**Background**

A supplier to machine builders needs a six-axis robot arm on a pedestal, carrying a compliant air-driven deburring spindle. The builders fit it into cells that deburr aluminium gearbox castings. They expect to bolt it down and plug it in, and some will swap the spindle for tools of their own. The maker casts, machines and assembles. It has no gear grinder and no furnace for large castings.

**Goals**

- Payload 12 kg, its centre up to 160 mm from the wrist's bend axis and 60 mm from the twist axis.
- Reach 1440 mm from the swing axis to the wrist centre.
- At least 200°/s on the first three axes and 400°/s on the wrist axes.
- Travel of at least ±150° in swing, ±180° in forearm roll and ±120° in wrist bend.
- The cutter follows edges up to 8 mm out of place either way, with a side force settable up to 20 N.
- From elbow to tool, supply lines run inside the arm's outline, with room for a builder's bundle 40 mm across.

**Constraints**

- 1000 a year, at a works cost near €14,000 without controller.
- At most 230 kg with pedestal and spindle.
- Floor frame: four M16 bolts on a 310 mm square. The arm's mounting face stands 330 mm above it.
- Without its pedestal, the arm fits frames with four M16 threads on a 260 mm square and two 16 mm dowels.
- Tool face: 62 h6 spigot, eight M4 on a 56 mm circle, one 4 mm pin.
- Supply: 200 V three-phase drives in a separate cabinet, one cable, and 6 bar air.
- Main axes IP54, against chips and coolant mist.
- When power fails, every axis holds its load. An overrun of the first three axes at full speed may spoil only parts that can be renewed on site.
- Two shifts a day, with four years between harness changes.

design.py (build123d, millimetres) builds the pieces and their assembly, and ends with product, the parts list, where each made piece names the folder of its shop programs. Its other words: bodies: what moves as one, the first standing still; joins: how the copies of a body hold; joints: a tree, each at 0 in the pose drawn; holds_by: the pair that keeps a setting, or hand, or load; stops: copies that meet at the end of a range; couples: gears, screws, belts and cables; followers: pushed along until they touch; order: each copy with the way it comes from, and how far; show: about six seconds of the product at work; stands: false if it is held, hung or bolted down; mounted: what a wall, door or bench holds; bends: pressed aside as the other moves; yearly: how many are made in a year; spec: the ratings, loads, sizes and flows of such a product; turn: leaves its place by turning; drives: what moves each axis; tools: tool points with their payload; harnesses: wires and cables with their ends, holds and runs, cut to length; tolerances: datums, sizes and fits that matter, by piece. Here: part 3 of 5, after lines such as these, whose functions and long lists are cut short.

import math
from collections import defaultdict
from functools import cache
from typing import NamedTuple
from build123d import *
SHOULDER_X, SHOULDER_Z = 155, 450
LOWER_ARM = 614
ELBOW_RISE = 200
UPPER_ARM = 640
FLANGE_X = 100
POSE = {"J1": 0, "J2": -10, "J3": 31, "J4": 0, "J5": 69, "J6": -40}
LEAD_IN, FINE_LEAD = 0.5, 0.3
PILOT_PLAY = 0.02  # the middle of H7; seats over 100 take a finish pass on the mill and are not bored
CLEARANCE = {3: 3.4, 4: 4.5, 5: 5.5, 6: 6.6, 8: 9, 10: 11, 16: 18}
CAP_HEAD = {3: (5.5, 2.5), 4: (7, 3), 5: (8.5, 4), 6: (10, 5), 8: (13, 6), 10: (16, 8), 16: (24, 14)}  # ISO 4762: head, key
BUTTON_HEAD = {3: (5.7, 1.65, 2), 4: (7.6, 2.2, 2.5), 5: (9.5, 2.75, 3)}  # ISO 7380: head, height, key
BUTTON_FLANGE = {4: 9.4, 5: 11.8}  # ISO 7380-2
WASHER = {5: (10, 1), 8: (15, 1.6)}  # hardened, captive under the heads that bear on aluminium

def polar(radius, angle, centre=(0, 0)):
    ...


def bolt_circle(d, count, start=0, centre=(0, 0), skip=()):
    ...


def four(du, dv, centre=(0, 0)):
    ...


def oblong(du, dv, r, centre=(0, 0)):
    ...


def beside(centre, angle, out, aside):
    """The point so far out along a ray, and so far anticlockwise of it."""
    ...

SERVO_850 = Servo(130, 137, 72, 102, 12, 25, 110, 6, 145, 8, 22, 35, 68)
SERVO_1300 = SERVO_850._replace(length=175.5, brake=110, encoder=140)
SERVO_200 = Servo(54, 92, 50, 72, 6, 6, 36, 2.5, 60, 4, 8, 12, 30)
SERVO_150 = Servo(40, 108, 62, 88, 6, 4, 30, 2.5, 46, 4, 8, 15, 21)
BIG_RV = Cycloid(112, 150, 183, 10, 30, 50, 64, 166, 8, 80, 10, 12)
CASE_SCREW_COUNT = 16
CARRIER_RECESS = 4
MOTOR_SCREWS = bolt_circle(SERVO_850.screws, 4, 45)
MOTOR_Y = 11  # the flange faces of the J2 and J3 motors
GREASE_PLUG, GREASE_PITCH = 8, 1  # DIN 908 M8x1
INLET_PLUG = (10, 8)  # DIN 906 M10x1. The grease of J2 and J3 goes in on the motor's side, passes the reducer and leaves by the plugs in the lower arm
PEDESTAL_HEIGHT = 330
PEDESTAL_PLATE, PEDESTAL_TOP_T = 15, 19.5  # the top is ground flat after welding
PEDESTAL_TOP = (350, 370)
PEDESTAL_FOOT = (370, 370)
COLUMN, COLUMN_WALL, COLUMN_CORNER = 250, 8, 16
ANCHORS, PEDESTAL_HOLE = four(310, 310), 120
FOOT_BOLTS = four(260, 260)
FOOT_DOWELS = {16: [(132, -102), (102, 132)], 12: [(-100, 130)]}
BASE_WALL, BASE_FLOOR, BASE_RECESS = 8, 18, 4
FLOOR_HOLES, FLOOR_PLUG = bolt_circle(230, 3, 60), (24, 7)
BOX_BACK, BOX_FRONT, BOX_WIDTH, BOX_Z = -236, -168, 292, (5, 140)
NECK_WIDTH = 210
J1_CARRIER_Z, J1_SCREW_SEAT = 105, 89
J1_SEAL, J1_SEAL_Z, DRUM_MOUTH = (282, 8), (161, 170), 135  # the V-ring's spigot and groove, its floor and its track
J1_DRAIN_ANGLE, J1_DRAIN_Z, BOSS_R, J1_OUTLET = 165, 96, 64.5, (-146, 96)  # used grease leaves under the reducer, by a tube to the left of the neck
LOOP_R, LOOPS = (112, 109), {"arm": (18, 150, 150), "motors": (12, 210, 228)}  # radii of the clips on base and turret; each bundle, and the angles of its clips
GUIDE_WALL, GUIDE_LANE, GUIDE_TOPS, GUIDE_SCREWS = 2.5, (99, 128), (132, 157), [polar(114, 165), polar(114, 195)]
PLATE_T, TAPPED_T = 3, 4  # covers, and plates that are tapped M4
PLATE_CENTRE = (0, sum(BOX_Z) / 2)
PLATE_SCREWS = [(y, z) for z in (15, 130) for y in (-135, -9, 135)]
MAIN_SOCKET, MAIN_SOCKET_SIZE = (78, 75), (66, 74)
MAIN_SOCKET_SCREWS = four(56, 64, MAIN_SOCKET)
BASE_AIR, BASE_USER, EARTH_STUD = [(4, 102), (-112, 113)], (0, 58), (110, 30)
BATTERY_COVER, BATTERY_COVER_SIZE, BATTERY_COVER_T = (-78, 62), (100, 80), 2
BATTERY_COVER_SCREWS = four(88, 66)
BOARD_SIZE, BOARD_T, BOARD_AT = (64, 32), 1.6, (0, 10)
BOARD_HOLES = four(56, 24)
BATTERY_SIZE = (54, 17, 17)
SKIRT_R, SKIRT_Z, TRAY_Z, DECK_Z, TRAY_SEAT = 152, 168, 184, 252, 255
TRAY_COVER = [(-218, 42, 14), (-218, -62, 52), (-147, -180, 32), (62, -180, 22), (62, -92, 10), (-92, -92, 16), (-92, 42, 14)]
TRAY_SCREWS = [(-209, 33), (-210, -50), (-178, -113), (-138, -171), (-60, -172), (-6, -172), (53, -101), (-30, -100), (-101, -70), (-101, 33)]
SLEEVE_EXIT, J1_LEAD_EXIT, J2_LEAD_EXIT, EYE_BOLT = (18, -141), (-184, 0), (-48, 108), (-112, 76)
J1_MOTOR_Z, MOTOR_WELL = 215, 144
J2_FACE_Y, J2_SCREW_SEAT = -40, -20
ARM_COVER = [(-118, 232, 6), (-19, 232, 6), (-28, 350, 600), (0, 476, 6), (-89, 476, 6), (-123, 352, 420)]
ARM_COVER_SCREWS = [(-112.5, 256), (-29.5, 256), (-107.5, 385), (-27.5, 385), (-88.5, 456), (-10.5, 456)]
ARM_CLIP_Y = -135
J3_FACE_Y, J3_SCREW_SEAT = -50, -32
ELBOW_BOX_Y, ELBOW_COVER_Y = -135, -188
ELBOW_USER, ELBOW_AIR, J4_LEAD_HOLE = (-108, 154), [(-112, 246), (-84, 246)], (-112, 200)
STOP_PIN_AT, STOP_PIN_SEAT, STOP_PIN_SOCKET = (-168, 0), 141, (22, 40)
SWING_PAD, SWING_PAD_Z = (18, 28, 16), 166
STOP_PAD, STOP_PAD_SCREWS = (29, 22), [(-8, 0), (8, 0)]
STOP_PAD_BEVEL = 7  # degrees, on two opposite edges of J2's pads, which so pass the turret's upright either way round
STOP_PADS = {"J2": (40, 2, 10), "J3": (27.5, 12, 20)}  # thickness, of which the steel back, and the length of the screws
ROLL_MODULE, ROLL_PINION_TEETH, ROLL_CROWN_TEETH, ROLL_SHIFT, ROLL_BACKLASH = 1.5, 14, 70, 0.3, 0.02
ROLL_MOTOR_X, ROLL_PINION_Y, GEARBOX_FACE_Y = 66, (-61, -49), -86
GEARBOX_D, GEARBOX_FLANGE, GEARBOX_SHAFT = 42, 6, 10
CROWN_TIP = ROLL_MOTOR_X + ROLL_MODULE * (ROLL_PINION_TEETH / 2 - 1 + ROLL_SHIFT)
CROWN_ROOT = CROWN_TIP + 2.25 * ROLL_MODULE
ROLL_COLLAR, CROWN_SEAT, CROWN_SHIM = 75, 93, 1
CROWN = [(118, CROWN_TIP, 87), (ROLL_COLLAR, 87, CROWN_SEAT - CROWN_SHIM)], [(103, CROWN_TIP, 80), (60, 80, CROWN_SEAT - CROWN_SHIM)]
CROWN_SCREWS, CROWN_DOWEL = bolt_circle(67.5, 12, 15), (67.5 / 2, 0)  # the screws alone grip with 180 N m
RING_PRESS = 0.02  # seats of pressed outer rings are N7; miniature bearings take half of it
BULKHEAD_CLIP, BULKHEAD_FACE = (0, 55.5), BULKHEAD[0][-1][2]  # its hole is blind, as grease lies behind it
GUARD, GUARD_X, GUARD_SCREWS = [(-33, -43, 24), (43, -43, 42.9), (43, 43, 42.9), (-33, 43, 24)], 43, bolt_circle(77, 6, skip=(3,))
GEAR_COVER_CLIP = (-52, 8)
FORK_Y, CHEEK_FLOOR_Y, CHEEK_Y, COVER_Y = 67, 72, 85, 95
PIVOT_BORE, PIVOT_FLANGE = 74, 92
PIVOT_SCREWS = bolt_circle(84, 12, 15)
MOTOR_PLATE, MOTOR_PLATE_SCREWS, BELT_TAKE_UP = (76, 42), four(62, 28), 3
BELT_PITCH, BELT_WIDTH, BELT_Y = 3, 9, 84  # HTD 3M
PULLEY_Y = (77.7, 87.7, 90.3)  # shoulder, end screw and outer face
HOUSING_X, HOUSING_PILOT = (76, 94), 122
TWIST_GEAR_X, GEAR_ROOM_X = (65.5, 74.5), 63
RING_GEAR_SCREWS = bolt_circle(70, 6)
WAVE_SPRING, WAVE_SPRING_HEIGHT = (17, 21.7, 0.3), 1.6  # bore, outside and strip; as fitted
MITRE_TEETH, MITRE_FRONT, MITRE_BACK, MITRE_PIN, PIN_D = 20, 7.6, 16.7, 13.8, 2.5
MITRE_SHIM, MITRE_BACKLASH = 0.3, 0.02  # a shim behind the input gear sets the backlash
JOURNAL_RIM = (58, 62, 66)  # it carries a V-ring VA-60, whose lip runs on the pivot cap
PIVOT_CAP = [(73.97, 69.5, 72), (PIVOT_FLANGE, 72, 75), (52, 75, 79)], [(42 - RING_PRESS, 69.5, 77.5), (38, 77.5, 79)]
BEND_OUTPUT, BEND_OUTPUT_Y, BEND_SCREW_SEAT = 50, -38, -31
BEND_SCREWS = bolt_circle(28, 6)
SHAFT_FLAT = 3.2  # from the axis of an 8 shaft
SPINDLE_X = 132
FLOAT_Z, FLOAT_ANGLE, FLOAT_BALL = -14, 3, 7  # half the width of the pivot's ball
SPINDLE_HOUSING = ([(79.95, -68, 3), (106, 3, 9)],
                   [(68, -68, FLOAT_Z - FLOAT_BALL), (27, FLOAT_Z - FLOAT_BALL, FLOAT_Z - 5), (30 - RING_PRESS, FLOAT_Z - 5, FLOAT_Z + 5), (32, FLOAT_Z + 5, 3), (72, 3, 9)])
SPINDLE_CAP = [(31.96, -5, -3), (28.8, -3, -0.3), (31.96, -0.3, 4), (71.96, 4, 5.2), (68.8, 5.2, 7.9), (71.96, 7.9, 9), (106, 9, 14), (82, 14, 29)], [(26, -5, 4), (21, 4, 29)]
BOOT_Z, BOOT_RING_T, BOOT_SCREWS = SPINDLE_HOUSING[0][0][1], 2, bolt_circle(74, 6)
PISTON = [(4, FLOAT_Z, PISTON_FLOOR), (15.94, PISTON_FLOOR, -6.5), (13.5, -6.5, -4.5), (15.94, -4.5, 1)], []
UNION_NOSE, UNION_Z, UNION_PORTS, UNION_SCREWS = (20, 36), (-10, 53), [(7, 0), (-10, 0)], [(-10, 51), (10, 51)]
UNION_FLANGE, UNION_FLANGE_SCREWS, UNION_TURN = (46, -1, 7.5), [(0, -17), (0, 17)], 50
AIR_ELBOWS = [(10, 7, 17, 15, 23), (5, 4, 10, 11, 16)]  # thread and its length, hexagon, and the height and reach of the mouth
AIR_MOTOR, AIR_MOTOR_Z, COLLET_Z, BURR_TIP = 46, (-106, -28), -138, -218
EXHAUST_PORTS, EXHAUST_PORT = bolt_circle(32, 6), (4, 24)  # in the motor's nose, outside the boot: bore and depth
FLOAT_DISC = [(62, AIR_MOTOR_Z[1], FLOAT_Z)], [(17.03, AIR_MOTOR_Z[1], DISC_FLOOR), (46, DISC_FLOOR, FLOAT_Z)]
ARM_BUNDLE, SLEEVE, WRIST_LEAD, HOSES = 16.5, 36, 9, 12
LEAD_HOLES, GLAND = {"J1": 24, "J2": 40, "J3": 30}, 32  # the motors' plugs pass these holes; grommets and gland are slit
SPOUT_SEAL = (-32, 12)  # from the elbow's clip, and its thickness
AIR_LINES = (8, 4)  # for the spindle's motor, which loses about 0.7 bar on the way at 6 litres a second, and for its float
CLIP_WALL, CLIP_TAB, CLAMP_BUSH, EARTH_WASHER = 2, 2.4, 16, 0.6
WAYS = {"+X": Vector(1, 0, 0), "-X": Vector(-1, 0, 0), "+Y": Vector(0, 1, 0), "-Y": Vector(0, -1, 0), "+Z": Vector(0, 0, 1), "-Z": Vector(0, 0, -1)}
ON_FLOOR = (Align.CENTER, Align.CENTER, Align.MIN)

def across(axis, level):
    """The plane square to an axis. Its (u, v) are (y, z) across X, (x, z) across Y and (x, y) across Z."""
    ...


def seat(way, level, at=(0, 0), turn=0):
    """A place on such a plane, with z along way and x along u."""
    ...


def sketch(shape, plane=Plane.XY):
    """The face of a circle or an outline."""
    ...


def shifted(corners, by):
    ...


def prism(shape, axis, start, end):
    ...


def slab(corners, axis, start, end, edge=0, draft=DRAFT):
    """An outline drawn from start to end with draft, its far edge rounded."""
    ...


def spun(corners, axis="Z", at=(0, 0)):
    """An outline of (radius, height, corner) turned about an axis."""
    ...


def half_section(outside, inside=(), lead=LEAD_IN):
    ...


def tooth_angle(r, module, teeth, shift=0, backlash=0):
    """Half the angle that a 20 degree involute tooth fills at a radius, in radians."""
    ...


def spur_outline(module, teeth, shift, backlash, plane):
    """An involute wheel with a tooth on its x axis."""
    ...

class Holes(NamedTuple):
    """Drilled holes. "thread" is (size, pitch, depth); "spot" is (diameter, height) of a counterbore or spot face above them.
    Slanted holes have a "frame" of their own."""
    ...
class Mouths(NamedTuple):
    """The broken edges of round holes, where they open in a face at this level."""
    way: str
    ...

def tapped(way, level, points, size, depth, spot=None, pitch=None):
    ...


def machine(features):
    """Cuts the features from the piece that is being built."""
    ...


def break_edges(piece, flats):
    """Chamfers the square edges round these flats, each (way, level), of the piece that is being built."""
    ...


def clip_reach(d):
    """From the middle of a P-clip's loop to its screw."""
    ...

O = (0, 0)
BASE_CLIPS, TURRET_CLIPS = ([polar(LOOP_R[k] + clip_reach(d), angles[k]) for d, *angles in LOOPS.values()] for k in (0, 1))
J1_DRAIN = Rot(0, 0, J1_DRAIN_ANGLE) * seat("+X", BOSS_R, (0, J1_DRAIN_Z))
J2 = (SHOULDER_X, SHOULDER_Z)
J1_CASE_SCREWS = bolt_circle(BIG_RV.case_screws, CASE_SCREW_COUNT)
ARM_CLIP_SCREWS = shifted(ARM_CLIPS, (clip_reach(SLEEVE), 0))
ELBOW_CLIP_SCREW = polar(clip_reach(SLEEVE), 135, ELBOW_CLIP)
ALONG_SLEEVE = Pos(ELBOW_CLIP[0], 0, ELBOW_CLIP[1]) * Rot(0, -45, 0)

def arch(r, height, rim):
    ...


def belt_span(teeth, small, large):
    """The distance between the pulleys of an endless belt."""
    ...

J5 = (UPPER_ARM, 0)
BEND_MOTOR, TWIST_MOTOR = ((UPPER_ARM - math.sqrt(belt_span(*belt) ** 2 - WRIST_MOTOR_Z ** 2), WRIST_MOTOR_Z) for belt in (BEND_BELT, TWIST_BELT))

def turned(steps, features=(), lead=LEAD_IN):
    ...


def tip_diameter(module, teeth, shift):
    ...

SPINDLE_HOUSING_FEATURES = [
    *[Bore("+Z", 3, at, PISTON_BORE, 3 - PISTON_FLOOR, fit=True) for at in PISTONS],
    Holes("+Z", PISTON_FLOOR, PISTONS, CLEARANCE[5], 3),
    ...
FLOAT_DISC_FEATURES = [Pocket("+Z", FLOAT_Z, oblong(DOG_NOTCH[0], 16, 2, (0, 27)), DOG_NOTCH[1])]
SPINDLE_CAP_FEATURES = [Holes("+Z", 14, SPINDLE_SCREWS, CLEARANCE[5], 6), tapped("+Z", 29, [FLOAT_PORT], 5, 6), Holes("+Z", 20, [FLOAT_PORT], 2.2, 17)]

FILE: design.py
def make_spindle_housing():
    return turned(SPINDLE_HOUSING, SPINDLE_HOUSING_FEATURES)


def make_spindle_cap():
    return turned(SPINDLE_CAP, SPINDLE_CAP_FEATURES)


def make_float_piston():
    return turned(PISTON, lead=FINE_LEAD)


def make_float_disc():
    return turned(FLOAT_DISC, FLOAT_DISC_FEATURES)


# ======================================================================== moulded piece
def guide_section(skin=0, over=0):
    """The lane of the loop guide with so much skin round it; its walls lean apart by a degree, and end so far over their height."""
    floor, lean = BASE_FLOOR + GUIDE_WALL - skin, math.tan(math.radians(1))
    inner, outer = ([(r + side * skin, floor, 4 + skin), (r + side * (skin + (top + over - floor) * lean), top + over)] for r, side, top in zip(GUIDE_LANE, (-1, 1), GUIDE_TOPS))
    return [*inner[::-1], *outer, (LOOP_R[0], GUIDE_TOPS[1] + over), (LOOP_R[0], GUIDE_TOPS[0] + over)]


def guide_windows():
    """The harness comes in through the outer wall, and the grease tube leaves through the inner one."""
    way_in = [(*polar(r, angle), 0) for r, angle in ((30, 180), (180, 142), (180, 218))]
    notch = [(-12, J1_DRAIN_Z - 12, 8), (12, J1_DRAIN_Z - 12, 8), (15, GUIDE_TOPS[0] + 1), (-15, GUIDE_TOPS[0] + 1)]
    return [slab(way_in, "Z", BASE_FLOOR - 1, GUIDE_TOPS[1] + 1, draft=-4) - prism((*O, 2 * GUIDE_LANE[1] - 10), "Z", 0, 200), Rot(0, 0, J1_DRAIN_ANGLE) * prism(notch, "X", 85, 102)]


def make_loop_guide():
    with BuildPart() as guide:
        revolve(sketch(guide_section(GUIDE_WALL), Plane.XZ), Axis.Z)
        revolve(sketch(guide_section(over=1), Plane.XZ), Axis.Z, mode=Mode.SUBTRACT)
        add(guide_windows(), mode=Mode.SUBTRACT)
        for _, angle, _ in LOOPS.values():  # the clips stand on the iron, and their notches keep them from turning
            add(Rot(0, 0, angle) * prism(oblong(40, 17, 2, (GUIDE_LANE[0] + 25, 0)), "Z", BASE_FLOOR - 1, BASE_FLOOR + 5), mode=Mode.SUBTRACT)
        add([prism((*at, 6), "Z", BASE_FLOOR, BASE_FLOOR + GUIDE_WALL) for at in GUIDE_SCREWS], mode=Mode.SUBTRACT)
    return guide.part


# ======================================================================== plates
def round_holes(points, d):
    return [(u, v, d) for u, v in points]


def slot(length, width, at):
    return oblong(length + width, width, width / 2, at)


def flat(outline, holes):
    return Face(sketch(outline).outer_wire(), [sketch(hole).outer_wire() for hole in holes])


def plate_mouths(thickness, holes):
    return [Mouths(way, level, [hole[:2] for hole in holes if hole[2] == d], d) for way, level in (("-Z", 0), ("+Z", thickness)) for d in sorted({hole[2] for hole in holes})]


def plate(thickness, outline, holes, features=(), chamfered=False):
    with BuildPart() as piece:
        extrude(flat(outline, holes), thickness, dir=(0, 0, 1))
        if chamfered:
            break_edges(piece, [("-Z", 0), ("+Z", thickness)])
            machine(plate_mouths(thickness, holes))
        machine(features)
    return piece.part


STANDOFFS, STANDOFF_HOLE, STANDOFF = shifted(BOARD_HOLES, BOARD_AT), 3.4, 10
CROWN_HOLES = [*round_holes(CROWN_SCREWS, CLEARANCE[3]), slot(1, 3, CROWN_DOWEL)]  # the shaft centres the gear, and the dowel only clocks it
SLEEVE_Y = ELBOW_BOX_Y - SLEEVE / 2 - CLIP_WALL
PLATES = {  # thickness, outline, cut-outs, drilled holes
    "Pedestal foot": (PEDESTAL_PLATE, oblong(*PEDESTAL_FOOT, 8), [*round_holes(ANCHORS, CLEARANCE[16]), (*O, PEDESTAL_HOLE)], []),
    "Pedestal top": (PEDESTAL_TOP_T, oblong(*PEDESTAL_TOP, 8), [(*O, PEDESTAL_HOLE)],
                     [tapped("+Z", PEDESTAL_TOP_T, FOOT_BOLTS, 16, PEDESTAL_TOP_T), Holes("+Z", PEDESTAL_TOP_T, FOOT_DOWELS[16], 16, 14.5, reamed=True)]),  # blind, as the column's weld runs under them
    "Connector plate": (TAPPED_T, oblong(BOX_WIDTH - 4, 131, 4, PLATE_CENTRE),
                        [*round_holes([*PLATE_SCREWS, EARTH_STUD], CLEARANCE[5]), oblong(48, 56, 3, MAIN_SOCKET), oblong(78, 64, 6, BATTERY_COVER)],
                        [tapped("+Z", TAPPED_T, MAIN_SOCKET_SCREWS + shifted(BATTERY_COVER_SCREWS, BATTERY_COVER), 4, TAPPED_T),
                         *(tapped("+Z", TAPPED_T, [at], d + 8, TAPPED_T, pitch=1) for at, d in zip(BASE_AIR, AIR_LINES)),
                         tapped("+Z", TAPPED_T, [BASE_USER], 20, TAPPED_T, pitch=1)]),
    "Battery cover": (BATTERY_COVER_T, oblong(*BATTERY_COVER_SIZE, 4),
                      [*round_holes(BATTERY_COVER_SCREWS, CLEARANCE[4]), *round_holes(STANDOFFS, STANDOFF_HOLE)], []),
    "Tray cover": (PLATE_T, TRAY_COVER, [*round_holes(TRAY_SCREWS, CLEARANCE[5]), (*SLEEVE_EXIT, GLAND + 0.4), (*J1_LEAD_EXIT, LEAD_HOLES["J1"])], []),
    "Arm cover": (PLATE_T, ARM_COVER, round_holes(ARM_COVER_SCREWS, CLEARANCE[5]), []),
    "Motor plate": (TAPPED_T, oblong(*MOTOR_PLATE, 5), [(0, 0, SERVO_150.pilot + 0.3), *(slot(BELT_TAKE_UP, CLEARANCE[4], at) for at in MOTOR_PLATE_SCREWS)],
                    [tapped("+Z", TAPPED_T, bolt_circle(SERVO_150.screws, 4, 45), 4, TAPPED_T)]),
    "Union stay": (2, oblong(32, 82, 6, (0, 16)), [oblong(UNION_NOSE[0] + 0.3, UNION_NOSE[1] + 0.6, 8), *round_holes(UNION_SCREWS, CLEARANCE[4])], []),
    "Clamp ring": (HOUSING_X[0] - TWIST_GEAR_X[1], (0, 0, 86), [(0, 0, 60.5), *round_holes(RING_GEAR_SCREWS, CLEARANCE[3])], []),
    "Backlash shim": (CROWN_SHIM, (0, 0, ROLL_COLLAR), [(0, 0, 60.4), *round_holes([*CROWN_SCREWS, CROWN_DOWEL], CLEARANCE[3])], []),  # one of a set, in steps of 0.02
    "Seal guard": (PLATE_T, GUARD, [(0, 0, 58), *round_holes(GUARD_SCREWS, CLEARANCE[3])], []),
    "Boot ring": (BOOT_RING_T, (0, 0, 82), [(0, 0, 64), *round_holes(BOOT_SCREWS, CLEARANCE[3])], []),
    "Spout seal": (SPOUT_SEAL[1], arch(27, 50, ELBOW_BOX_Y + 1), [(SLEEVE_Y, 0, ARM_BUNDLE)], []),  # slit; the elbow cover squeezes it
}


def make_pedestal_foot():
    return plate(*PLATES["Pedestal foot"], chamfered=True)


PEDESTAL_TOP_MOUTHS = [Mouths("-Z", 0, FOOT_BOLTS, 16)]


def make_pedestal_top():
    *blank, holes = PLATES["Pedestal top"]
    return plate(*blank, holes + PEDESTAL_TOP_MOUTHS, chamfered=True)


def make_connector_plate():
    return plate(*PLATES["Connector plate"])


def make_battery_cover():
    return plate(*PLATES["Battery cover"])


def make_tray_cover():
    return plate(*PLATES["Tray cover"])


def make_arm_cover():
    return plate(*PLATES["Arm cover"])


def make_motor_plate():
    return plate(*PLATES["Motor plate"])


def make_union_stay():
    return plate(*PLATES["Union stay"])


def make_clamp_ring():
    return plate(*PLATES["Clamp ring"])


def make_backlash_shim():
    return plate(*PLATES["Backlash shim"])


def make_seal_guard():
    return plate(*PLATES["Seal guard"])


def make_boot_ring():
    return plate(*PLATES["Boot ring"])


def make_spout_seal():
    return plate(*PLATES["Spout seal"])


COLUMN_LENGTH = PEDESTAL_HEIGHT - PEDESTAL_PLATE - PEDESTAL_TOP_T

def make_pedestal_column():
    with BuildPart() as column:
        with BuildSketch():
            RectangleRounded(COLUMN, COLUMN, COLUMN_CORNER)
            RectangleRounded(COLUMN - 2 * COLUMN_WALL, COLUMN - 2 * COLUMN_WALL, COLUMN_CORNER - COLUMN_WALL, mode=Mode.SUBTRACT)
        extrude(amount=COLUMN_LENGTH)
    return column.part


def make_battery_board():
    return plate(BOARD_T, oblong(*BOARD_SIZE, 0), round_holes(BOARD_HOLES, 3.2))


# ======================================================================== bought parts, to their outer sizes
def make_ring(bore, outside, width):
    return spun([(bore / 2, 0), (outside / 2, 0), (outside / 2, width), (bore / 2, width)])


def hexagon(flats):
    return bolt_circle(flats / math.cos(math.radians(30)), 6)


def socket_screw(d, length, head, key):
    top = head[-1][1]
    with BuildPart() as screw:
        revolve(sketch([(0, -length), (0.39 * d, -length), (d / 2, 0.11 * d - length), (d / 2, 0), *head, (0, top)], Plane.XZ), Axis.Z)
        add(prism(hexagon(key), "Z", 0.45 * top, top), mode=Mode.SUBTRACT)
    return screw.part


def make_cap_screw(d, length):
    head, key = CAP_HEAD[d]
    return socket_screw(d, length, [(head / 2, 0), (head / 2, 0.9 * d), (0.45 * head, d)], key)


def make_washer_screw(d, length):
    """Its origin is under the washer."""
    (head, key), (washer, t) = CAP_HEAD[d], WASHER[d]
    return socket_screw(d, length - t, [(washer / 2, 0), (washer / 2, t), (head / 2, t), (head / 2, t + 0.9 * d), (0.45 * head, t + d)], key)


def make_button_screw(d, length, flanged=False):
    head, high, key = BUTTON_HEAD[d]
    rim = [(BUTTON_FLANGE[d] / 2, 0), (BUTTON_FLANGE[d] / 2, 0.3 * high)] if flanged else [(head / 2, 0)]
    return socket_screw(d, length, [*rim, (head / 2, 0.3 * high), (0.36 * head, 0.82 * high, 0.4 * head), (0.21 * head, high)], key)


def make_grease_plug():
    return socket_screw(GREASE_PLUG, 8, [(6, 0), (6, 3)], 4)


def make_inlet_plug():
    """Its taper thread is drawn straight."""
    with BuildPart() as plug:
        revolve(half_section([(INLET_PLUG[0], -INLET_PLUG[1], 0)]), Axis.Z)
        add(prism(hexagon(5), "Z", -4, 0), mode=Mode.SUBTRACT)
    return plug.part


def make_nut(d, flats, high):
    return plate(high, hexagon(flats), [(0, 0, d)])


def make_pin(d, length, bore=0):
    return turned(([(d, 0, length)], [(bore, 0, length)] if bore else []), lead=0.06 * d)


def bearing_ring(bore, outside, width, inner):
    """The rolling elements are drawn as a ridge on the inner ring."""
    p, h, c = (bore + outside) / 4, min((outside - bore) / 9, width / 3.5), width / 2
    r, edge, tip = (bore / 2, p - 0.25, p + h) if inner else (outside / 2, p + 0.25, p + h + 0.04)
    k, foot = (0.3, h + 0.25) if inner else (-0.3, h - 0.21)
    return spun([(r + k, 0), (edge, 0), (edge, c - foot), (tip, c), (edge, c + foot), (edge, width), (r + k, width), (r, width - 0.3), (r, 0.3)])


def make_inner_ring(*size):
    return bearing_ring(*size, True)


def make_outer_ring(*size):
    return bearing_ring(*size, False)


def make_lip_seal(shaft, outside, width):
    r, out = shaft / 2, outside / 2 + 0.1  # ISO 6194 press allowance
    return spun([(r + 0.6, 0), (out, 0), (out, width), (out - 1.4, width), (out - 1.4, 1.3), (r + 1.8, 1.3), (r + 1.6, 0.9 * width), (r + 0.5, 0.9 * width), (r - 0.1, 0.65 * width)])


def make_v_ring():
    r, lip = J1_SEAL[0] / 2 - 0.2, J1_SEAL_Z[1] - J1_SEAL_Z[0] + 0.3  # stretched onto its spigot, and its lip presses
    return spun([(r, 0), (r + 6.5, 0), (r + 6.5, 3.8), (r + 2.6, 5.2), (r + 6.8, lip - 0.7), (r + 6.2, lip), (r, 6)])


def make_pivot_seal():
    d, back, _ = JOURNAL_RIM
    r, lip = d / 2 - 0.6, PIVOT_CAP[0][0][1] - back + 0.3  # stretched onto the rim, and its lip presses
    return spun([(r, 0), (r + 5, 0), (r + 5, 3.4), (r + 2, 4.6), (r + 6, lip - 0.7), (r + 5.4, lip), (r, 5.5)])


def make_o_ring(bore, cord):
    return Solid.make_torus((bore + cord) / 2, cord / 2)


def o_ring_groove(d, z):
    """For a 2 mm cord on a spigot."""
    return Pos(0, 0, z - 1.35) * make_ring(d - 3.2, d + 2, 2.7)


def make_wave_spring():
    """Three waves, which press on the floor under it and the ring above."""
    (bore, outside, strip), steps = WAVE_SPRING, 36
    rise = (WAVE_SPRING_HEIGHT + 0.1 - strip) / 2
    cuts = [sketch(oblong((outside - bore) / 2, strip, 0, ((outside + bore) / 4, strip / 2 + rise * (1 - math.cos(6 * math.pi * k / steps)))), Plane.XZ.rotated((0, 0, 360 * k / steps)))
            for k in range(steps + 1)]
    with BuildPart() as spring:
        for half in (cuts[:steps // 2 + 1], cuts[steps // 2:]):
            loft(half, ruled=True)
    return spring.part


def make_circlip():
    with BuildPart() as clip:  # DIN 471, 60 x 2
        with BuildSketch():
            with Locations((-1.2, 0)):
                Circle(33.1)
            with Locations((32, 5.6), (32, -5.6)):
                Circle(3.9)
                Circle(1.25, mode=Mode.SUBTRACT)
            Circle(28.5, mode=Mode.SUBTRACT)
            Rectangle(40, 6.3, align=(Align.MIN, Align.CENTER), mode=Mode.SUBTRACT)
        extrude(amount=2)
    return clip.part


J4_GASKET, J4_GASKET_SEAT = (25, 34, 6), 29  # squeezed to 5 between the J4 motor and the elbow
J4_GASKET_Z = GEARBOX_FACE_Y - GEARBOX_FLANGE - J4_LEAD_HOLE[0]


def motor_body(s):
    """The square body, bevelled at its corners for the flange screws."""
    with BuildSketch() as body:
        RectangleRounded(s.frame * 0.98, s.frame * 0.98, s.corner)
        Rectangle(*[s.screws - CAP_HEAD[s.screw][0] - 1.5] * 2, rotation=45, mode=Mode.INTERSECT)
    return body.sketch


def motor_sockets(s):
    """The part that carries the power socket and that socket's mouth; then the same for the encoder's."""
    if s.frame > 100:
        return [("brake", seat("+X", 76, (0, (s.brake + s.encoder) / 2))), ("encoder", seat("+X", 56, (0, s.encoder + 14)))]
    if s is SERVO_200:
        return [("stator", seat("+X", J4_GASKET_SEAT + 1, (0, J4_GASKET_Z + z))) for z in (-4.5, 4.5)]
    return [("encoder", seat("+Z", s.length + 2, (0, y))) for y in (-7, 7)]


def add_sockets(s, part):
    for (on, mouth), d in zip(motor_sockets(s), (26 if s is SERVO_1300 else 20, 14)):
        if on == part:
            add(mouth * (prism((0, 0, d), "Z", -22, 0) if s.frame > 100 else prism(oblong(16, 8, 1), "Z", -5, 0)))


def make_motor_stator(s):
    with BuildPart() as stator:
        extrude(sketch(oblong(s.frame, s.frame, s.corner)), s.flange, dir=(0, 0, 1))
        extrude(motor_body(s), s.brake, dir=(0, 0, 1))
        revolve(half_section([(s.pilot, -s.pilot_length, 1)]), Axis.Z)
        add(prism((0, 0, s.rotor + 1), "Z", s.flange + 3, s.brake - 5), mode=Mode.SUBTRACT)
        add(prism((0, 0, s.shaft + 3.06), "Z", -s.pilot_length, s.brake), mode=Mode.SUBTRACT)
        with PolarLocations(s.screws / 2, 4, 45):
            Hole(CLEARANCE[s.screw] / 2)
        if s.frame > 100:
            add(o_ring_groove(s.pilot, -s.pilot_length / 2), mode=Mode.SUBTRACT)
            add([prism((*beside(O, side, s.frame * 0.49, aside), 3.5), "Z", s.flange + 4, s.brake - 4) for side in range(0, 360, 90) for aside in (-22, -16, 16, 22)], mode=Mode.SUBTRACT)  # flutes
        if s is SERVO_200:  # a seat for the gasket round its sockets, and the cover of its leads
            add([prism((0, J4_GASKET_Z, J4_GASKET[1]), "X", 18, J4_GASKET_SEAT), prism(oblong(18, 40, 4, (0, 29)), "Y", 24, 33)])
            add([prism((0, z, 4.5), "Y", 33, 34.2) for z in (14, 44)])
        add_sockets(s, "stator")
    return stator.part


def make_motor_brake(s):
    with BuildPart() as brake:
        extrude(Pos(0, 0, s.brake) * motor_body(s), s.encoder - s.brake, dir=(0, 0, 1))
        chamfer(brake.edges().group_by(Axis.Z)[-1] + brake.edges().group_by(Axis.Z)[0], s.frame / 50)
        add_sockets(s, "brake")
        add(prism((0, 0, s.shaft + 3.06), "Z", s.brake, s.encoder), mode=Mode.SUBTRACT)
        add(prism((0, 0, s.rotor + 2), "Z", s.brake + 4.8, s.brake + 9.2), mode=Mode.SUBTRACT)
    return brake.part


def make_motor_encoder(s):
    with BuildPart() as encoder:
        extrude(sketch((0, 0, 86), across("Z", s.encoder)) if s.frame > 100 else Pos(0, 0, s.encoder) * motor_body(s), s.length - s.encoder, dir=(0, 0, 1))
        fillet(encoder.edges().group_by(Axis.Z)[-1], s.frame / 22)
        if s.frame > 100:  # the cap's foot and its screws
            add(spun([(0, s.encoder), (53, s.encoder), (53, s.encoder + 5, 1), (0, s.encoder + 5)]))
            add([seat("+Z", s.encoder + 5, at) * make_cap_screw(4, 2) for at in bolt_circle(96, 4, 45)])
        add_sockets(s, "encoder")
        add(prism((0, 0, s.rotor * 0.8 + 2), "Z", s.encoder, s.encoder + 9), mode=Mode.SUBTRACT)
    return encoder.part


MOTOR_KEY = (6, 13.5)  # width, and height from the axis


def make_motor_rotor(s):
    shoulder = PULLEY_Y[0] - CHEEK_FLOOR_Y if s is SERVO_150 else s.pilot_length + 1
    journal = s.shaft + 3
    with BuildPart() as rotor:  # shaft, magnets, brake disc and code disc
        revolve(half_section([(s.shaft, -s.shaft_length, -shoulder), (journal, -shoulder, s.flange + 5), (s.rotor, s.flange + 5, s.brake - 7), (journal, s.brake - 7, s.brake + 5),
                              (s.rotor, s.brake + 5, s.brake + 9), (journal, s.brake + 9, s.encoder + 4), (s.rotor * 0.8, s.encoder + 4, s.encoder + 6)], lead=0.3), Axis.Z)
        if s.frame > 100:
            add(prism(oblong(MOTOR_KEY[0], 22, MOTOR_KEY[0] / 2, (0, -21)), "X", 8, MOTOR_KEY[1]))
            add(prism((0, 0, 6), "Z", -s.shaft_length, 18 - s.shaft_length), mode=Mode.SUBTRACT)
        else:
            add(prism(oblong(4, 10, 0, (SHAFT_FLAT + 2, 0)), "Z", -s.shaft_length, -shoulder), mode=Mode.SUBTRACT)
        if s is SERVO_150:
            add(prism((0, 0, 4), "Z", -s.shaft_length, 10 - s.shaft_length), mode=Mode.SUBTRACT)
    return rotor.part


def d_bore(start, end):
    return prism((0, 0, 8), "Z", start, end) - prism(oblong(4, 10, 0, (SHAFT_FLAT + 2, 0)), "Z", start, end)


def cycloid_track(c, play):
    """Where carrier and case meet: two angular bearings, with the cycloid discs between them."""
    r, top = c.carrier / 2 + play, c.case_to
    return [(r, 6), (r, 12 - play), (r + 6, 16), (r, 20 + play), (r, 22 - play), (r + 5, 22 - play), (r + 5, top - 14 + play), (r, top - 14 + play),
            (r, top - 12 - play), (r + 6, top - 8), (r, top - 4 + play), (r, top)]


def make_reducer_case(c, hole):
    r, f = c.case / 2, c.flange / 2
    with BuildPart() as case:
        revolve(sketch([*cycloid_track(c, 0.05), (r - 0.5, c.case_to), (r, c.case_to - 0.5), (r, c.flange_to), (f, c.flange_to, 1), (f, c.flange_from, 1), (r, c.flange_from), (r, 6)], Plane.XZ), Axis.Z)
        add(o_ring_groove(c.case, c.flange_to + 4), mode=Mode.SUBTRACT)
        with PolarLocations(c.case_screws / 2, CASE_SCREW_COUNT):
            Cylinder(hole / 2, c.length, align=ON_FLOOR, mode=Mode.SUBTRACT)
    return case.part


def make_reducer_carrier(c):
    r, planet = c.carrier / 2, c.carrier * 0.19
    with BuildPart() as carrier:
        revolve(sketch([(20, 0), (r - 0.5, 0), (r, 0.5), *cycloid_track(c, 0)[1:], (r - 2, c.length - 10), (20, c.length - 10)], Plane.XZ), Axis.Z)
        for at in bolt_circle(2 * (planet + 9.2), 3):  # crankshafts with their spur gears
            add([prism((*at, 9), "Z", c.length - 11, c.length - 7), prism((*at, 2 * planet), "Z", c.length - 8, c.length)])
        with PolarLocations(c.carrier_screws / 2, c.carrier_count):
            Cylinder(c.carrier_screw / 2, 18, align=ON_FLOOR, mode=Mode.SUBTRACT)
    return carrier.part


def make_input_gear(reach):
    """From the motor's flange face to the end of its teeth is reach."""
    end, sleeve = -SERVO_850.shaft_length, -SERVO_850.pilot_length - 2
    with BuildPart() as gear:
        revolve(half_section([(18, -reach, end - 6), (34, end - 6, sleeve)], [(CLEARANCE[6], -reach, end), (SERVO_850.shaft, end, sleeve)]), Axis.Z)
        add(prism(oblong(MOTOR_KEY[1] + 0.3, MOTOR_KEY[0], 0, (MOTOR_KEY[1] / 2 + 0.15, 0)), "Z", end, sleeve), mode=Mode.SUBTRACT)
    return gear.part


GEARBOX_LENGTH = 24  # the J4 gearbox, from its flange


def make_gearbox_housing():
    with BuildPart() as housing:
        extrude(sketch(oblong(SERVO_200.frame, SERVO_200.frame, SERVO_200.corner)), GEARBOX_FLANGE, dir=(0, 0, 1))
        revolve(half_section([(GEARBOX_D, -GEARBOX_LENGTH, 1)]), Axis.Z)
        add([prism((0, 0, SERVO_200.pilot), "Z", -13, GEARBOX_FLANGE), prism((0, 0, 15.06), "Z", -GEARBOX_LENGTH, 0)], mode=Mode.SUBTRACT)
        with PolarLocations(SERVO_200.screws / 2, 4, 45):
            Hole(CLEARANCE[4] / 2)
    return housing.part


def spline(d, start, end):
    """DIN 5480, 10 x 0.5 x 18; its flanks are drawn straight."""
    return prism([polar(d / 2 - depth, 20 * k + turn) for k in range(18) for depth, turn in ((0.55, -7), (0.05, -3), (0.05, 3), (0.55, 7))], "Z", start, end)


def make_gearbox_output():
    shoulder, end = (GEARBOX_FACE_Y - y for y in ROLL_PINION_Y)
    with BuildPart() as output:
        revolve(half_section([(15, shoulder, -12.9), (34, -12.9, -8)], lead=0.3), Axis.Z)
        add([prism((*at, 11.4), "Z", -8.5, 1) for at in bolt_circle(24, 3)])  # planets
        add(spline(GEARBOX_SHAFT + RING_PRESS, end + 0.3, shoulder))
        add(prism((0, 0, 5), "Z", end, end + 12), mode=Mode.SUBTRACT)
    return output.part


def make_gearbox_sun():
    return prism((0, 0, 12), "Z", -6, 2.5) - d_bore(-6, 2.5)


# The face gear and its pinion come from a gear maker as a pair, ground after hardening and lapped together.
def crown_gap(radius):
    """The section of a gap at a radius: that of the rack on which the pinion rolls there."""
    rolling = radius * ROLL_PINION_TEETH / ROLL_CROWN_TEETH
    pressure = math.acos(ROLL_MODULE * ROLL_PINION_TEETH / 2 * math.cos(math.radians(20)) / rolling)
    half = rolling * tooth_angle(rolling, ROLL_MODULE, ROLL_PINION_TEETH, ROLL_SHIFT) + ROLL_BACKLASH / 2
    tip, root = (half + (ROLL_MOTOR_X + rolling - level) * math.tan(pressure) for level in (CROWN_TIP, CROWN_ROOT))
    return sketch([(-tip, CROWN_TIP), (tip, CROWN_TIP), (root, CROWN_ROOT), (-root, CROWN_ROOT)], across("X", radius)).outer_wire()


def make_crown_gear():
    inner, outer = CROWN[1][0][0] / 2 - 0.2, CROWN[0][0][0] / 2 + 0.1
    gap = Solid.make_loft([crown_gap(inner + (outer - inner) * k / 3) for k in range(4)])
    with BuildPart() as gear:
        revolve(half_section(*CROWN, lead=FINE_LEAD), Axis.Z)
        with PolarLocations(0, ROLL_CROWN_TEETH, 90 + 180 / ROLL_CROWN_TEETH):
            add(gap, mode=Mode.SUBTRACT)
        add([prism(hole, "Z", CROWN_ROOT, CROWN_SEAT) for hole in CROWN_HOLES], mode=Mode.SUBTRACT)
    return gear.part


def make_roll_pinion():
    width = ROLL_PINION_Y[1] - ROLL_PINION_Y[0]
    with BuildPart() as pinion:
        revolve(half_section([(tip_diameter(ROLL_MODULE, ROLL_PINION_TEETH, ROLL_SHIFT), 0, width)], lead=FINE_LEAD), Axis.Z)
        extrude(spur_outline(ROLL_MODULE, ROLL_PINION_TEETH, ROLL_SHIFT, 0, Plane.XY), width, dir=(0, 0, 1), mode=Mode.INTERSECT)
        add(spline(GEARBOX_SHAFT, 0, width), mode=Mode.SUBTRACT)
    return pinion.part


BEND_DEPTH = CHEEK_FLOOR_Y + BEND_OUTPUT_Y  # the J5 reducer, from its flange to its output face


def bend_track(play):
    return [(BEND_OUTPUT / 2 + play, -30), (BEND_OUTPUT / 2 + play, -29 - play), (29, -29 - play), (33 + play, -25), (29, -21 + play), (25.2 + play, -21 + play), (25.2 + play, -3 + play)]


def make_bend_reducer_housing():
    r = PIVOT_BORE / 2
    with BuildPart() as housing:
        revolve(sketch([*bend_track(0.05), (5.53, -2.95), (5.53, 3), (PIVOT_FLANGE / 2, 3), (PIVOT_FLANGE / 2, 0), (r, 0), (r, -29.5), (r - 0.5, -30)], Plane.XZ), Axis.Z)
        with Locations(PIVOT_SCREWS):
            Hole(CLEARANCE[3] / 2)
    return housing.part


def make_bend_reducer_flexspline():
    r = BEND_OUTPUT / 2
    with BuildPart() as cup:
        revolve(sketch([(0, -BEND_DEPTH), (r - 0.5, -BEND_DEPTH), (r, 0.5 - BEND_DEPTH), *bend_track(0)[1:], (24.3, -3), (24.3, -21), (0, -21)], Plane.XZ), Axis.Z)
        add([prism((*at, 5), "Z", -BEND_DEPTH, 11 - BEND_DEPTH) for at in BEND_SCREWS], mode=Mode.SUBTRACT)
    return cup.part


def make_bend_reducer_wave_generator():
    shoulder, end = PULLEY_Y[0] - CHEEK_FLOOR_Y, SERVO_150.shaft_length
    with BuildPart() as plug:
        revolve(half_section([(48.3, -11, -3.3), (11, -3.3, shoulder), (8, shoulder, end)], lead=0.3), Axis.Z)
        add([prism(oblong(4, 10, 0, (SHAFT_FLAT + 2, 0)), "Z", shoulder, end), prism((0, 0, 4), "Z", end - 10, end)], mode=Mode.SUBTRACT)
    return plug.part


BELT_LAND, BELT_BACK, BELT_TOOTH = 0.38, 0.85, 1.15  # HTD 3M: from the pitch line, and the height of a tooth


def pitch_radius(teeth):
    return teeth * BELT_PITCH / (2 * math.pi)


def make_pulley(teeth):
    """Its z is the distance from the arm's middle. The large one is dished over the pivot cap."""
    r, (low, screw, top) = pitch_radius(teeth) - BELT_LAND, PULLEY_Y
    rim = [(0, 81), (33, 81), (33, low + 1), (r, low + 1), (r, top - 1), (9, top - 1), (9, top)] if teeth > 60 else \
          [(0, low), (r + 2, low), (r + 2, low + 1), (r, low + 1), (r, top - 1), (r + 2, top - 1), (r + 2, top)]
    with BuildPart() as pulley:
        revolve(sketch([*rim, (5, top), (5, screw), (0, screw)], Plane.XZ), Axis.Z)
        groove = prism([(r + 0.1, -1.1), (r + 0.1, 1.1), (r - 1.28, 0.6), (r - 1.28, -0.6)], "Z", low + 1, top - 1)
        with PolarLocations(0, teeth):
            add(groove, mode=Mode.SUBTRACT)
        add(d_bore(low, top), mode=Mode.SUBTRACT)
    return pulley.part


def make_belt(teeth, small, large):
    """The driven pulley is at the origin and the motor's on x. Teeth are drawn on the free runs only."""
    span, r1, r2 = belt_span(teeth, small, large), pitch_radius(large), pitch_radius(small)
    lean = math.degrees(math.asin((r1 - r2) / span))

    def loop(off, toothed):
        a, b = Vector(polar(r1 + off, 90 - lean)), Vector(polar(r2 + off, 90 - lean, (span, 0)))
        along, inward = (b - a).normalized(), Vector(polar(BELT_TOOTH, 270 - lean))
        run = [a, *(a + along * (k * BELT_PITCH + u) + inward * h for k in range(2, int((b - a).length / BELT_PITCH) - 1) if toothed
                    for u, h in ((-0.95, 0), (-0.5, 1), (0.5, 1), (0.95, 0))), b]
        back = [Vector(p.X, -p.Y) for p in run[::-1]]
        return Wire([*map(Edge.make_line, run, run[1:]), Edge.make_three_point_arc(b, (span + r2 + off, 0), back[0]),
                     *map(Edge.make_line, back, back[1:]), Edge.make_three_point_arc(back[-1], (-r1 - off, 0), a)])

    return Solid.extrude(Face(loop(BELT_BACK, False), [loop(-BELT_LAND, True)]), (0, 0, BELT_WIDTH))


def make_mitre_gear():
    """Module 1. The apex of its cone is the origin, and a tooth lies on x."""
    cone, virtual = MITRE_TEETH / math.sqrt(2), MITRE_TEETH * math.sqrt(2)
    flank = [(math.tan(math.pi / 4 + math.atan(h / cone)), math.degrees(tooth_angle(cone + h, 1, virtual, backlash=MITRE_BACKLASH / 2)) * math.sqrt(2)) for h in (-1.6, -0.8, -0.4, 0, 0.5, 1)]
    ends = [sketch([polar(r * z, -a) for r, a in flank] + [polar(r * z, a) for r, a in flank[::-1]], across("Z", z)).outer_wire() for z in (6, 11.5)]
    tooth = Solid.make_loft(ends, ruled=True) & Rot(0, 0, 90) * spun([(5.8, 8.1), (8.2, 5.7), (11, 5.7), (11, 9), (8.7, 11.3), (5.8, 11.3)])
    with BuildPart() as gear:
        revolve(sketch([(4, MITRE_FRONT), (6.3, MITRE_FRONT), (9.05, 10.85), (8.5, 11.4), (7.5, 11.4), (7.5, MITRE_BACK - 0.5), (5.7, MITRE_BACK - 0.5), (5.7, MITRE_BACK), (4, MITRE_BACK)], Plane.XZ), Axis.Z)
        with PolarLocations(0, MITRE_TEETH):
            add(tooth)
        add(prism((0, MITRE_PIN, PIN_D), "X", -9, 9), mode=Mode.SUBTRACT)
    return gear.part


def make_p_clip(d):
    """It stands on z = 0 with its screw at the origin; the loop lies toward -x, along y."""
    reach, r, width = clip_reach(d), d / 2 + CLIP_WALL, 15 if d > 15 else 12
    with BuildPart() as clip:
        extrude(sketch([(-reach - 2, -width / 2, 0), (6, -width / 2, 5), (6, width / 2, 5), (-reach - 2, width / 2, 0)]), CLIP_TAB, dir=(0, 0, 1))
        add(prism((-reach, r, 2 * r - 0.2), "Y", -width / 2, width / 2))
        add([prism((-reach, r, d), "Y", -width, width), prism((0, 0, CLEARANCE[5]), "Z", 0, CLIP_TAB)], mode=Mode.SUBTRACT)
    return clip.part


def make_grommet(bore, hole, wall):
    r, h = bore / 2, hole / 2
    return spun([(r, -wall - 2, 0.8), (h + 1.5, -wall - 2, 0.8), (h + 1.5, -wall), (h, -wall), (h, 0), (h + 3, 0), (h + 3, 3, 2), (r, 3, 0.8)])


def make_eye_bolt():
    with BuildPart() as bolt:  # DIN 580, M10
        revolve(half_section([(10, -17, 0), (25, 0, 8)]), Axis.Z)
        with Locations(Location((0, 0, 23.5), (90, 0, 0))):
            Torus(17.5, 5)
    return bolt.part


def make_main_socket():
    with BuildPart() as socket:
        extrude(flat(oblong(*MAIN_SOCKET_SIZE, 4), round_holes(four(56, 64), CLEARANCE[4])), 4, dir=(0, 0, 1))
        add(prism(oblong(46, 54, 3), "Z", -12, 30))
        add(prism(oblong(40, 48, 2), "Z", 16, 30), mode=Mode.SUBTRACT)
        add(prism((0, 20, 7), "X", -28, 28) - prism(oblong(40, 48, 2), "Z", 16, 30))  # pins for the plug's latch
    return socket.part


def make_user_socket():
    with BuildPart() as socket:
        revolve(half_section([(20, -16, 0), (32, 0, 3), (24, 3, 14)]), Axis.Z)
        add(prism((0, 0, 19), "Z", 11, 14), mode=Mode.SUBTRACT)
        add([prism((*at, 1.6), "Z", 5, 11) for at in bolt_circle(11, 6)], mode=Mode.SUBTRACT)
    return socket.part


def make_air_port(tube):
    with BuildPart() as port:
        revolve(half_section([(tube + 6.5, -22, -10), (tube + 8, -10, 1)]), Axis.Z)
        extrude(sketch(hexagon(tube + 11)), 11, dir=(0, 0, 1))
        add(prism((0, 0, tube - 1.6), "Z", -22, 11), mode=Mode.SUBTRACT)  # the bore of the fitted tube
    return port.part


def make_push_in_fitting(thread, length, body, high):
    with BuildPart() as fitting:
        revolve(half_section([(thread, -length, 0), (body - 0.2, 0, high)]), Axis.Z)
        extrude(sketch(hexagon(body)), 5, dir=(0, 0, 1))
        add(prism((0, 0, thread / 2), "Z", -length, high), mode=Mode.SUBTRACT)
    return fitting.part


def make_air_elbow(thread, length, flats, high, reach):
    """Its mouth swivels, and looks along x."""
    with BuildPart() as elbow:
        revolve(half_section([(thread, -length, 0), (flats - 4, 0, high + flats / 2 - 2)]), Axis.Z)
        extrude(sketch(hexagon(flats)), 5, dir=(0, 0, 1))
        add(spun([(0, 1 - flats / 2), (flats / 2 - 1, 1 - flats / 2, 2), (flats / 2 - 1, reach, 0.5), (0, reach)], "X", (0, high)))
        add([prism((0, 0, 0.55 * thread), "Z", -length, high), prism((0, high, 0.6 * thread), "X", -0.3 * thread, reach)], mode=Mode.SUBTRACT)
    return elbow.part


def make_union_body():
    nose = UNION_Z[1] - 3
    with BuildPart() as body:
        revolve(half_section([(40, 8, 40)], [(30.06, 8, 27.9), (35, 27.9, 33.1), (6, 33.1, 40)]), Axis.Z)
        add(prism(oblong(*UNION_NOSE[::-1], 8), "Z", 33.1, nose))
        add([prism((*at, d + 6), "Z", nose, UNION_Z[1]) for at, d in zip(UNION_PORTS, AIR_LINES)])  # push-in collets
        add([prism((*at, d - 2), "Z", 30, UNION_Z[1]) for at, d in zip(UNION_PORTS, AIR_LINES)], mode=Mode.SUBTRACT)
    return body.part


def make_union_shaft():
    d, low, high = UNION_FLANGE
    with BuildPart() as shaft:
        revolve(half_section([(d - PILOT_PLAY, low, high), (30, high, 28), (34, 28, 33)], lead=FINE_LEAD), Axis.Z)
        add(prism(oblong(*UNION_NOSE[::-1], 8), "Z", UNION_Z[0], 0))
        for at, tube, (thread, length, *_) in zip(UNION_PORTS, AIR_LINES, AIR_ELBOWS):
            add([prism((*at, tube - 2), "Z", UNION_Z[0], 33), prism((*at, thread), "Z", UNION_Z[0], UNION_Z[0] + length + 2)], mode=Mode.SUBTRACT)
        add([prism((*at, 4), "Z", low, high) for at in UNION_FLANGE_SCREWS], mode=Mode.SUBTRACT)
    return shaft.part


AIR_STEM_TOP, STEM_THREAD = 46, (FLOAT_Z + FLOAT_BALL - 1, 4)


def make_air_motor_case():
    nose, back = AIR_MOTOR_Z
    return turned(([(AIR_MOTOR, nose, back), (17, back, STEM_THREAD[0]), (16, *STEM_THREAD), (14.5, STEM_THREAD[1], AIR_STEM_TOP)],
                   [(14.06, nose, nose + 16), (31, nose + 16, back - 14), (6, back - 14, AIR_STEM_TOP - 9), (10, AIR_STEM_TOP - 9, AIR_STEM_TOP)]),
                  [Holes("-Z", nose, EXHAUST_PORTS, *EXHAUST_PORT)], lead=1)


COLLET = [(4.6, COLLET_Z), (5.75, COLLET_Z + 2), (3.5, COLLET_Z + 18)]  # ER11, DIN 6499


def make_air_motor_rotor():
    nose, back = AIR_MOTOR_Z
    with BuildPart() as rotor:
        revolve(half_section([(14, COLLET_Z + 4, nose + 16.1), (30, nose + 16.1, back - 14.1)]), Axis.Z)
        add(spun([(0, COLLET_Z), *COLLET, (3.5, nose - 1), (0, nose - 1)]), mode=Mode.SUBTRACT)
    return rotor.part


def make_collet():
    with BuildPart() as collet:
        revolve(sketch([(2.98, COLLET_Z), *COLLET, (2.98, COLLET[-1][1])], Plane.XZ), Axis.Z)
        with Locations((0, 0, COLLET_Z)), PolarLocations(0, 3):
            Box(14, 0.4, 14, align=ON_FLOOR, mode=Mode.SUBTRACT)
    return collet.part


def make_collet_nut():
    z = COLLET_Z
    with BuildPart() as nut:
        revolve(sketch([*COLLET[:2], (7, z + 2), (7, z + 16), (9.5, z + 16), (10.8, z + 15), (10.8, z + 3), (8.5, z)], Plane.XZ), Axis.Z)
        add(prism(hexagon(19), "Z", z, z + 16), mode=Mode.INTERSECT)
    return nut.part


def make_burr():
    return spun([(0, BURR_TIP), (0.8, BURR_TIP), (3, BURR_TIP + 30), (3, AIR_MOTOR_Z[0] - 2), (0, AIR_MOTOR_Z[0] - 2)])


def make_dust_boot():
    r = AIR_MOTOR / 2 - 0.6  # stretched over the motor
    return spun([(34.2, -62), (34.2, BOOT_Z), (31.5, BOOT_Z), (31.5, -72), (28.5, -77), (r, -78), (r, -75), (27.5, -74.5), (29.5, -71), (29.5, -62)])


def make_spherical_bearing(inner):
    """GE 17: 17 x 30 x 14."""
    return (Solid.make_sphere(12.5) & Pos(0, 0, -7) * make_ring(17, 40, 14)) if inner else Pos(0, 0, -5) * make_ring(20, 30, 10) - Solid.make_sphere(12.55)


def make_stop_pad(joint):
    thickness, back, _ = STOP_PADS[joint]
    with BuildPart() as pad:
        add(plate(thickness, oblong(*STOP_PAD, 2), [], [Holes("+Z", back, STOP_PAD_SCREWS, CLEARANCE[4], back + 1, spot=(7.5, thickness))]))
        if joint == "J2":
            for corner, way in zip(four(*STOP_PAD)[1::2], (-45, 135)):
                split(bisect_by=Plane((*corner, 0), z_dir=(*polar(1, way), math.tan(math.radians(STOP_PAD_BEVEL)))), keep=Keep.BOTTOM)
    return pad.part


def make_gland():
    """Its cap squeezes a slit insert onto the bundle, and the sleeve's cuff is tied over it."""
    with BuildPart() as gland:
        revolve(half_section([(GLAND, -10, 0), (SLEEVE - 2, 0, 18)]), Axis.Z)
        extrude(sketch(hexagon(SLEEVE)), 4, dir=(0, 0, 1))
        add([prism((0, 0, ARM_BUNDLE), "Z", 0, 18), prism((0, 0, GLAND - 6), "Z", -10, 3)], mode=Mode.SUBTRACT)
    return gland.part


def make_blanking_plug():
    return turned(([(6.45, -10, 0), (10, 0, 6)], []))


def make_battery():
    return plate(BATTERY_SIZE[2], oblong(*BATTERY_SIZE[:2], 2), [])


# ======================================================================== where each copy lies, in the order of assembly
BASE = Pos(0, 0, PEDESTAL_HEIGHT)
TURRET = BASE * Rot(0, 0, POSE["J1"])
LOWER = TURRET * Pos(SHOULDER_X, 0, SHOULDER_Z) * Rot(0, POSE["J2"], 0)
ELBOW = LOWER * Pos(0, 0, LOWER_ARM) * Rot(0, POSE["J3"], 0)
BARREL = ELBOW * Pos(0, 0, ELBOW_RISE)
UPPER = BARREL * Rot(POSE["J4"], 0, 0)
WRIST = UPPER * Pos(UPPER_ARM, 0, 0) * Rot(0, POSE["J5"], 0)
TWIST = WRIST * Rot(POSE["J6"], 0, 0)
TOOL = TWIST * Pos(FLANGE_X, 0, 0) * Rot(0, -90, 0)
HEAD = TOOL * Pos(SPINDLE_X, 0, 0)
ALONG_X = seat("+X", 0)

PLACES, BODIES, JOINS, ORDER = defaultdict(list), defaultdict(list), [], []


def point(frame, *at):
    return [round(v, 4) for v in (frame * Pos(*(at or (0, 0, 0)))).position]


def toward(frame, way="+Z"):
    return [round(v, 7) for v in ((frame * Pos(WAYS.get(way, way))).position - frame.position).normalized()]


def copy(name, body, place):
    PLACES[name].append(place)
    BODIES[body].append(f"{name}-{len(PLACES[name])}")
    return BODIES[body][-1]


def step(steps, copies, frame=None, way="+Z", travel=40):
    steps.append({"put": copies, **({"from": toward(frame, way), "travel": travel} if frame else {})})


def fit(steps, name, body, place, way="+Z", travel=40, to=None, by="press"):
    """One copy, which comes from that way of its own frame."""
    step(steps, [new := copy(name, body, place)], place if steps else None, way, travel)
    if to:
        JOINS.append([new, to, by])
    return new


def screws(steps, name, body, frame, way, level, points):
    """Screws or plugs whose heads bear on the plane at level."""
    length = int(name.rpartition("x")[2]) if "screw" in name.lower() else 20
    step(steps, [copy(name, body, frame * seat(way, level, at)) for at in points], frame, way, length + 4)


def group(name, within=ORDER):
    within.append({"group": name, "steps": []})
    return within[-1]["steps"]


def bearing(steps, name, inner, outer, place, way="+Z", travel=30):
    """inner and outer: the body of each ring, and the copy that it is pressed to, if any."""
    rings = [copy(f"{name} {ring} ring", body, place) for ring, (body, _) in (("inner", inner), ("outer", outer))]
    step(steps, rings, place, way, travel)
    JOINS.extend([ring, to, "press"] for ring, (_, to) in zip(rings, (inner, outer)) if to)


def servo(steps, name, body, rotor, place, way="+Z"):
    parts = [copy(f"{name} {part}", rotor if part == "rotor" else body, place) for part in ("stator", "rotor", "brake", "encoder")]
    step(steps, parts, place if steps else None, way, 40)


def main_motor(joint, name, body, place, within=ORDER):
    """A large motor with its input gear, built aside and pushed into its reducer."""
    steps, (reach, screw) = group(f"{joint} motor", within), INPUT_GEARS[joint]
    servo(steps, name, body, f"{joint} rotor", place)
    fit(steps, "Motor O-ring", body, place * Pos(0, 0, -SERVO_850.pilot_length / 2), "-Z")
    fit(steps, f"{joint} reducer input gear", f"{joint} rotor", place, "-Z")
    screws(steps, f"Screw M6x{screw}", f"{joint} rotor", place, "-Z", -reach, [O])
    moves = (("+Z", 100), ("+X", 300)) if joint == "J1" else (("+Z", reach + 110),)  # under the turret's head, it comes from behind
    within.append({"put": [f"@{joint} motor"], "path": [[v * travel for v in toward(place, way)] for way, travel in moves]})
    screws(within, "Screw M8x25", body, place, "+Z", SERVO_850.flange, MOTOR_SCREWS)


def reducer(within, joint, size, carrier, case, place, way="+Z"):
    """A cycloidal reducer with the O-ring on its case."""
    steps = group(f"{joint} reducer", within)
    step(steps, [copy(f"{joint} reducer carrier", carrier, place), copy(f"{joint} reducer case", case, place * Rot(0, 0, CASE_TURN[joint]))])
    fit(steps, "Large case O-ring" if size is BIG_RV else "Small case O-ring", case, place * Pos(0, 0, size.flange_to + 4))
    step(within, [f"@{joint} reducer"], place, way, 70)


def clip(steps, d, body, place):
    """In the large clips a slit rubber bush grips the bundle itself."""
    name = fit(steps, f"P-clip {d}", body, place, travel=20)
    if d == SLEEVE:
        fit(steps, "Clamp bush", body, place * seat("+Y", -CLAMP_BUSH / 2, (-clip_reach(d), d / 2 + CLIP_WALL)), travel=18, to=name, by="clamp")
    screws(steps, "Screw M5x10", body, place, "+Z", CLIP_TAB, [O])


def groove_middle(steps, k):
    return sum(steps[0][k][1:]) / 2


def earth_point(steps, body, place):
    fit(steps, "Earth washer", body, place, travel=15)
    fit(steps, "Earth screw", body, place * Pos(0, 0, EARTH_WASHER), travel=16)


INPUT_GEARS = {"J1": (54, 30), "J2": (111, 90), "J3": (117, 95)}  # reach, and the length of the axial screw
CASE_TURN = {"J1": POSE["J1"], "J2": -POSE["J2"], "J3": POSE["J3"]}
J1_REDUCER, J1_MOTOR = BASE * seat("+Z", J1_CARRIER_Z), TURRET * seat("+Z", J1_MOTOR_Z, turn=180)
J2_REDUCER, J2_MOTOR = TURRET * seat("-Y", J2_FACE_Y + CARRIER_RECESS, J2), TURRET * seat("+Y", MOTOR_Y, J2, 180)
J3_REDUCER, J3_MOTOR = ELBOW * seat("-Y", J3_FACE_Y + CARRIER_RECESS), ELBOW * seat("+Y", MOTOR_Y)
GEARBOX = BARREL * seat("-Y", GEARBOX_FACE_Y, (ROLL_MOTOR_X, 0))
J4_MOTOR = GEARBOX * Pos(0, 0, GEARBOX_FLANGE)
J5_REDUCER = UPPER * seat("-Y", -CHEEK_FLOOR_Y, J5)
J5_MOTOR, J6_MOTOR = UPPER * seat("+Y", -CHEEK_FLOOR_Y, BEND_MOTOR), UPPER * seat("-Y", CHEEK_FLOOR_Y, TWIST_MOTOR)
BASE_CLIPS_AT = {d: BASE * seat("+Z", BASE_FLOOR, at, angle) for (d, angle, _), at in zip(LOOPS.values(), BASE_CLIPS)}

TURRET_CLIPS_AT = {d: TURRET * seat("-Z", SKIRT_Z, at, -angle) for (d, _, angle), at in zip(LOOPS.values(), TURRET_CLIPS)}
ARM_CLIPS_AT = [LOWER * seat("-Y", ARM_CLIP_Y, at) for at in ARM_CLIP_SCREWS]
ELBOW_CLIP_AT, BULKHEAD_CLIP_AT = ELBOW * seat("-Y", ELBOW_BOX_Y, ELBOW_CLIP_SCREW, 135), BARREL * seat("+X", BULKHEAD_FACE, BULKHEAD_CLIP, 90)
GEAR_COVER_CLIP_AT = BARREL * seat("-X", 37, GEAR_COVER_CLIP, 90)
GLAND_AT, SPOUT_SEAL_AT = TURRET * seat("+Z", TRAY_SEAT + PLATE_T, SLEEVE_EXIT), ELBOW * ALONG_SLEEVE * seat("+X", SPOUT_SEAL[0])
OUTLET_AT = BASE * seat("+Y", NECK_WIDTH / 2, J1_OUTLET)
PLATE_FACE = BOX_BACK - TAPPED_T
BATTERY_DOOR = BASE * seat("+X", PLATE_FACE - BATTERY_COVER_T, BATTERY_COVER)
BATTERY = BATTERY_DOOR * Pos(0, -20, BATTERY_COVER_T)

# Cap screws of the joints are class 12.9, and all screws are set with thread locker.
# Covers, plugs and the joint faces of the grease rooms are bedded on liquid gasket; neither it nor the grease is drawn
# Spring pins and m6 dowels are drawn at the size of their holes

# ---- pedestal
fit(ORDER, "Pedestal foot", "base", Pos(0, 0, 0))
fit(ORDER, "Pedestal column", "base", Pos(0, 0, PEDESTAL_PLATE), to="Pedestal foot-1", by="weld")
fit(ORDER, "Pedestal top", "base", BASE * Pos(0, 0, -PEDESTAL_TOP_T), to="Pedestal column-1", by="weld")
for at in FOOT_DOWELS[16]:
    fit(ORDER, "Foot dowel", "base", BASE * seat("+Z", -13, at), to="Pedestal top-1")

# ---- base, turret and J1
# The ready-made arm harness is led through the turret and clipped under it, then to the floor of the base, before the two are joined.
swing = group("swing")
fit(swing, "Turret", "turret", TURRET)
reducer(swing, "J1", BIG_RV, "base", "turret", J1_REDUCER, "-Z")
screws(swing, "Screw M8x35", "turret", TURRET, "-Z", J1_CARRIER_Z + BIG_RV.flange_from, J1_CASE_SCREWS)
for d, place in TURRET_CLIPS_AT.items():
    clip(swing, d, "turret", place)
foot = group("base", swing)
fit(foot, "Base", "base", BASE)
for at in FLOOR_HOLES:
    fit(foot, "Floor plug", "base", BASE * seat("+Z", BASE_RECESS + 1, at), "-Z", 20, "Base-1")
fit(foot, "Stop pin", "base", BASE * Pos(*STOP_PIN_AT), travel=70, to="Base-1")
fit(foot, "Swing pad", "base", BASE * seat("+Z", SWING_PAD_Z, STOP_PIN_AT), travel=20, to="Stop pin-1")
fit(foot, "Swing seal", "base", BASE * Pos(0, 0, J1_SEAL_Z[0]), to="Base-1")
fit(foot, "Grease fitting", "base", BASE * J1_DRAIN, travel=12)
fit(foot, "Loop guide", "base", BASE, travel=170)
screws(foot, "Flanged screw M5x10", "base", BASE, "+Z", BASE_FLOOR + GUIDE_WALL, GUIDE_SCREWS)
for d, place in BASE_CLIPS_AT.items():
    clip(foot, d, "base", place)
fit(foot, "Grease outlet", "base", OUTLET_AT, travel=26)
fit(foot, "Blanking plug", "base", OUTLET_AT * Pos(0, 0, 11), travel=14, to="Grease outlet-1")
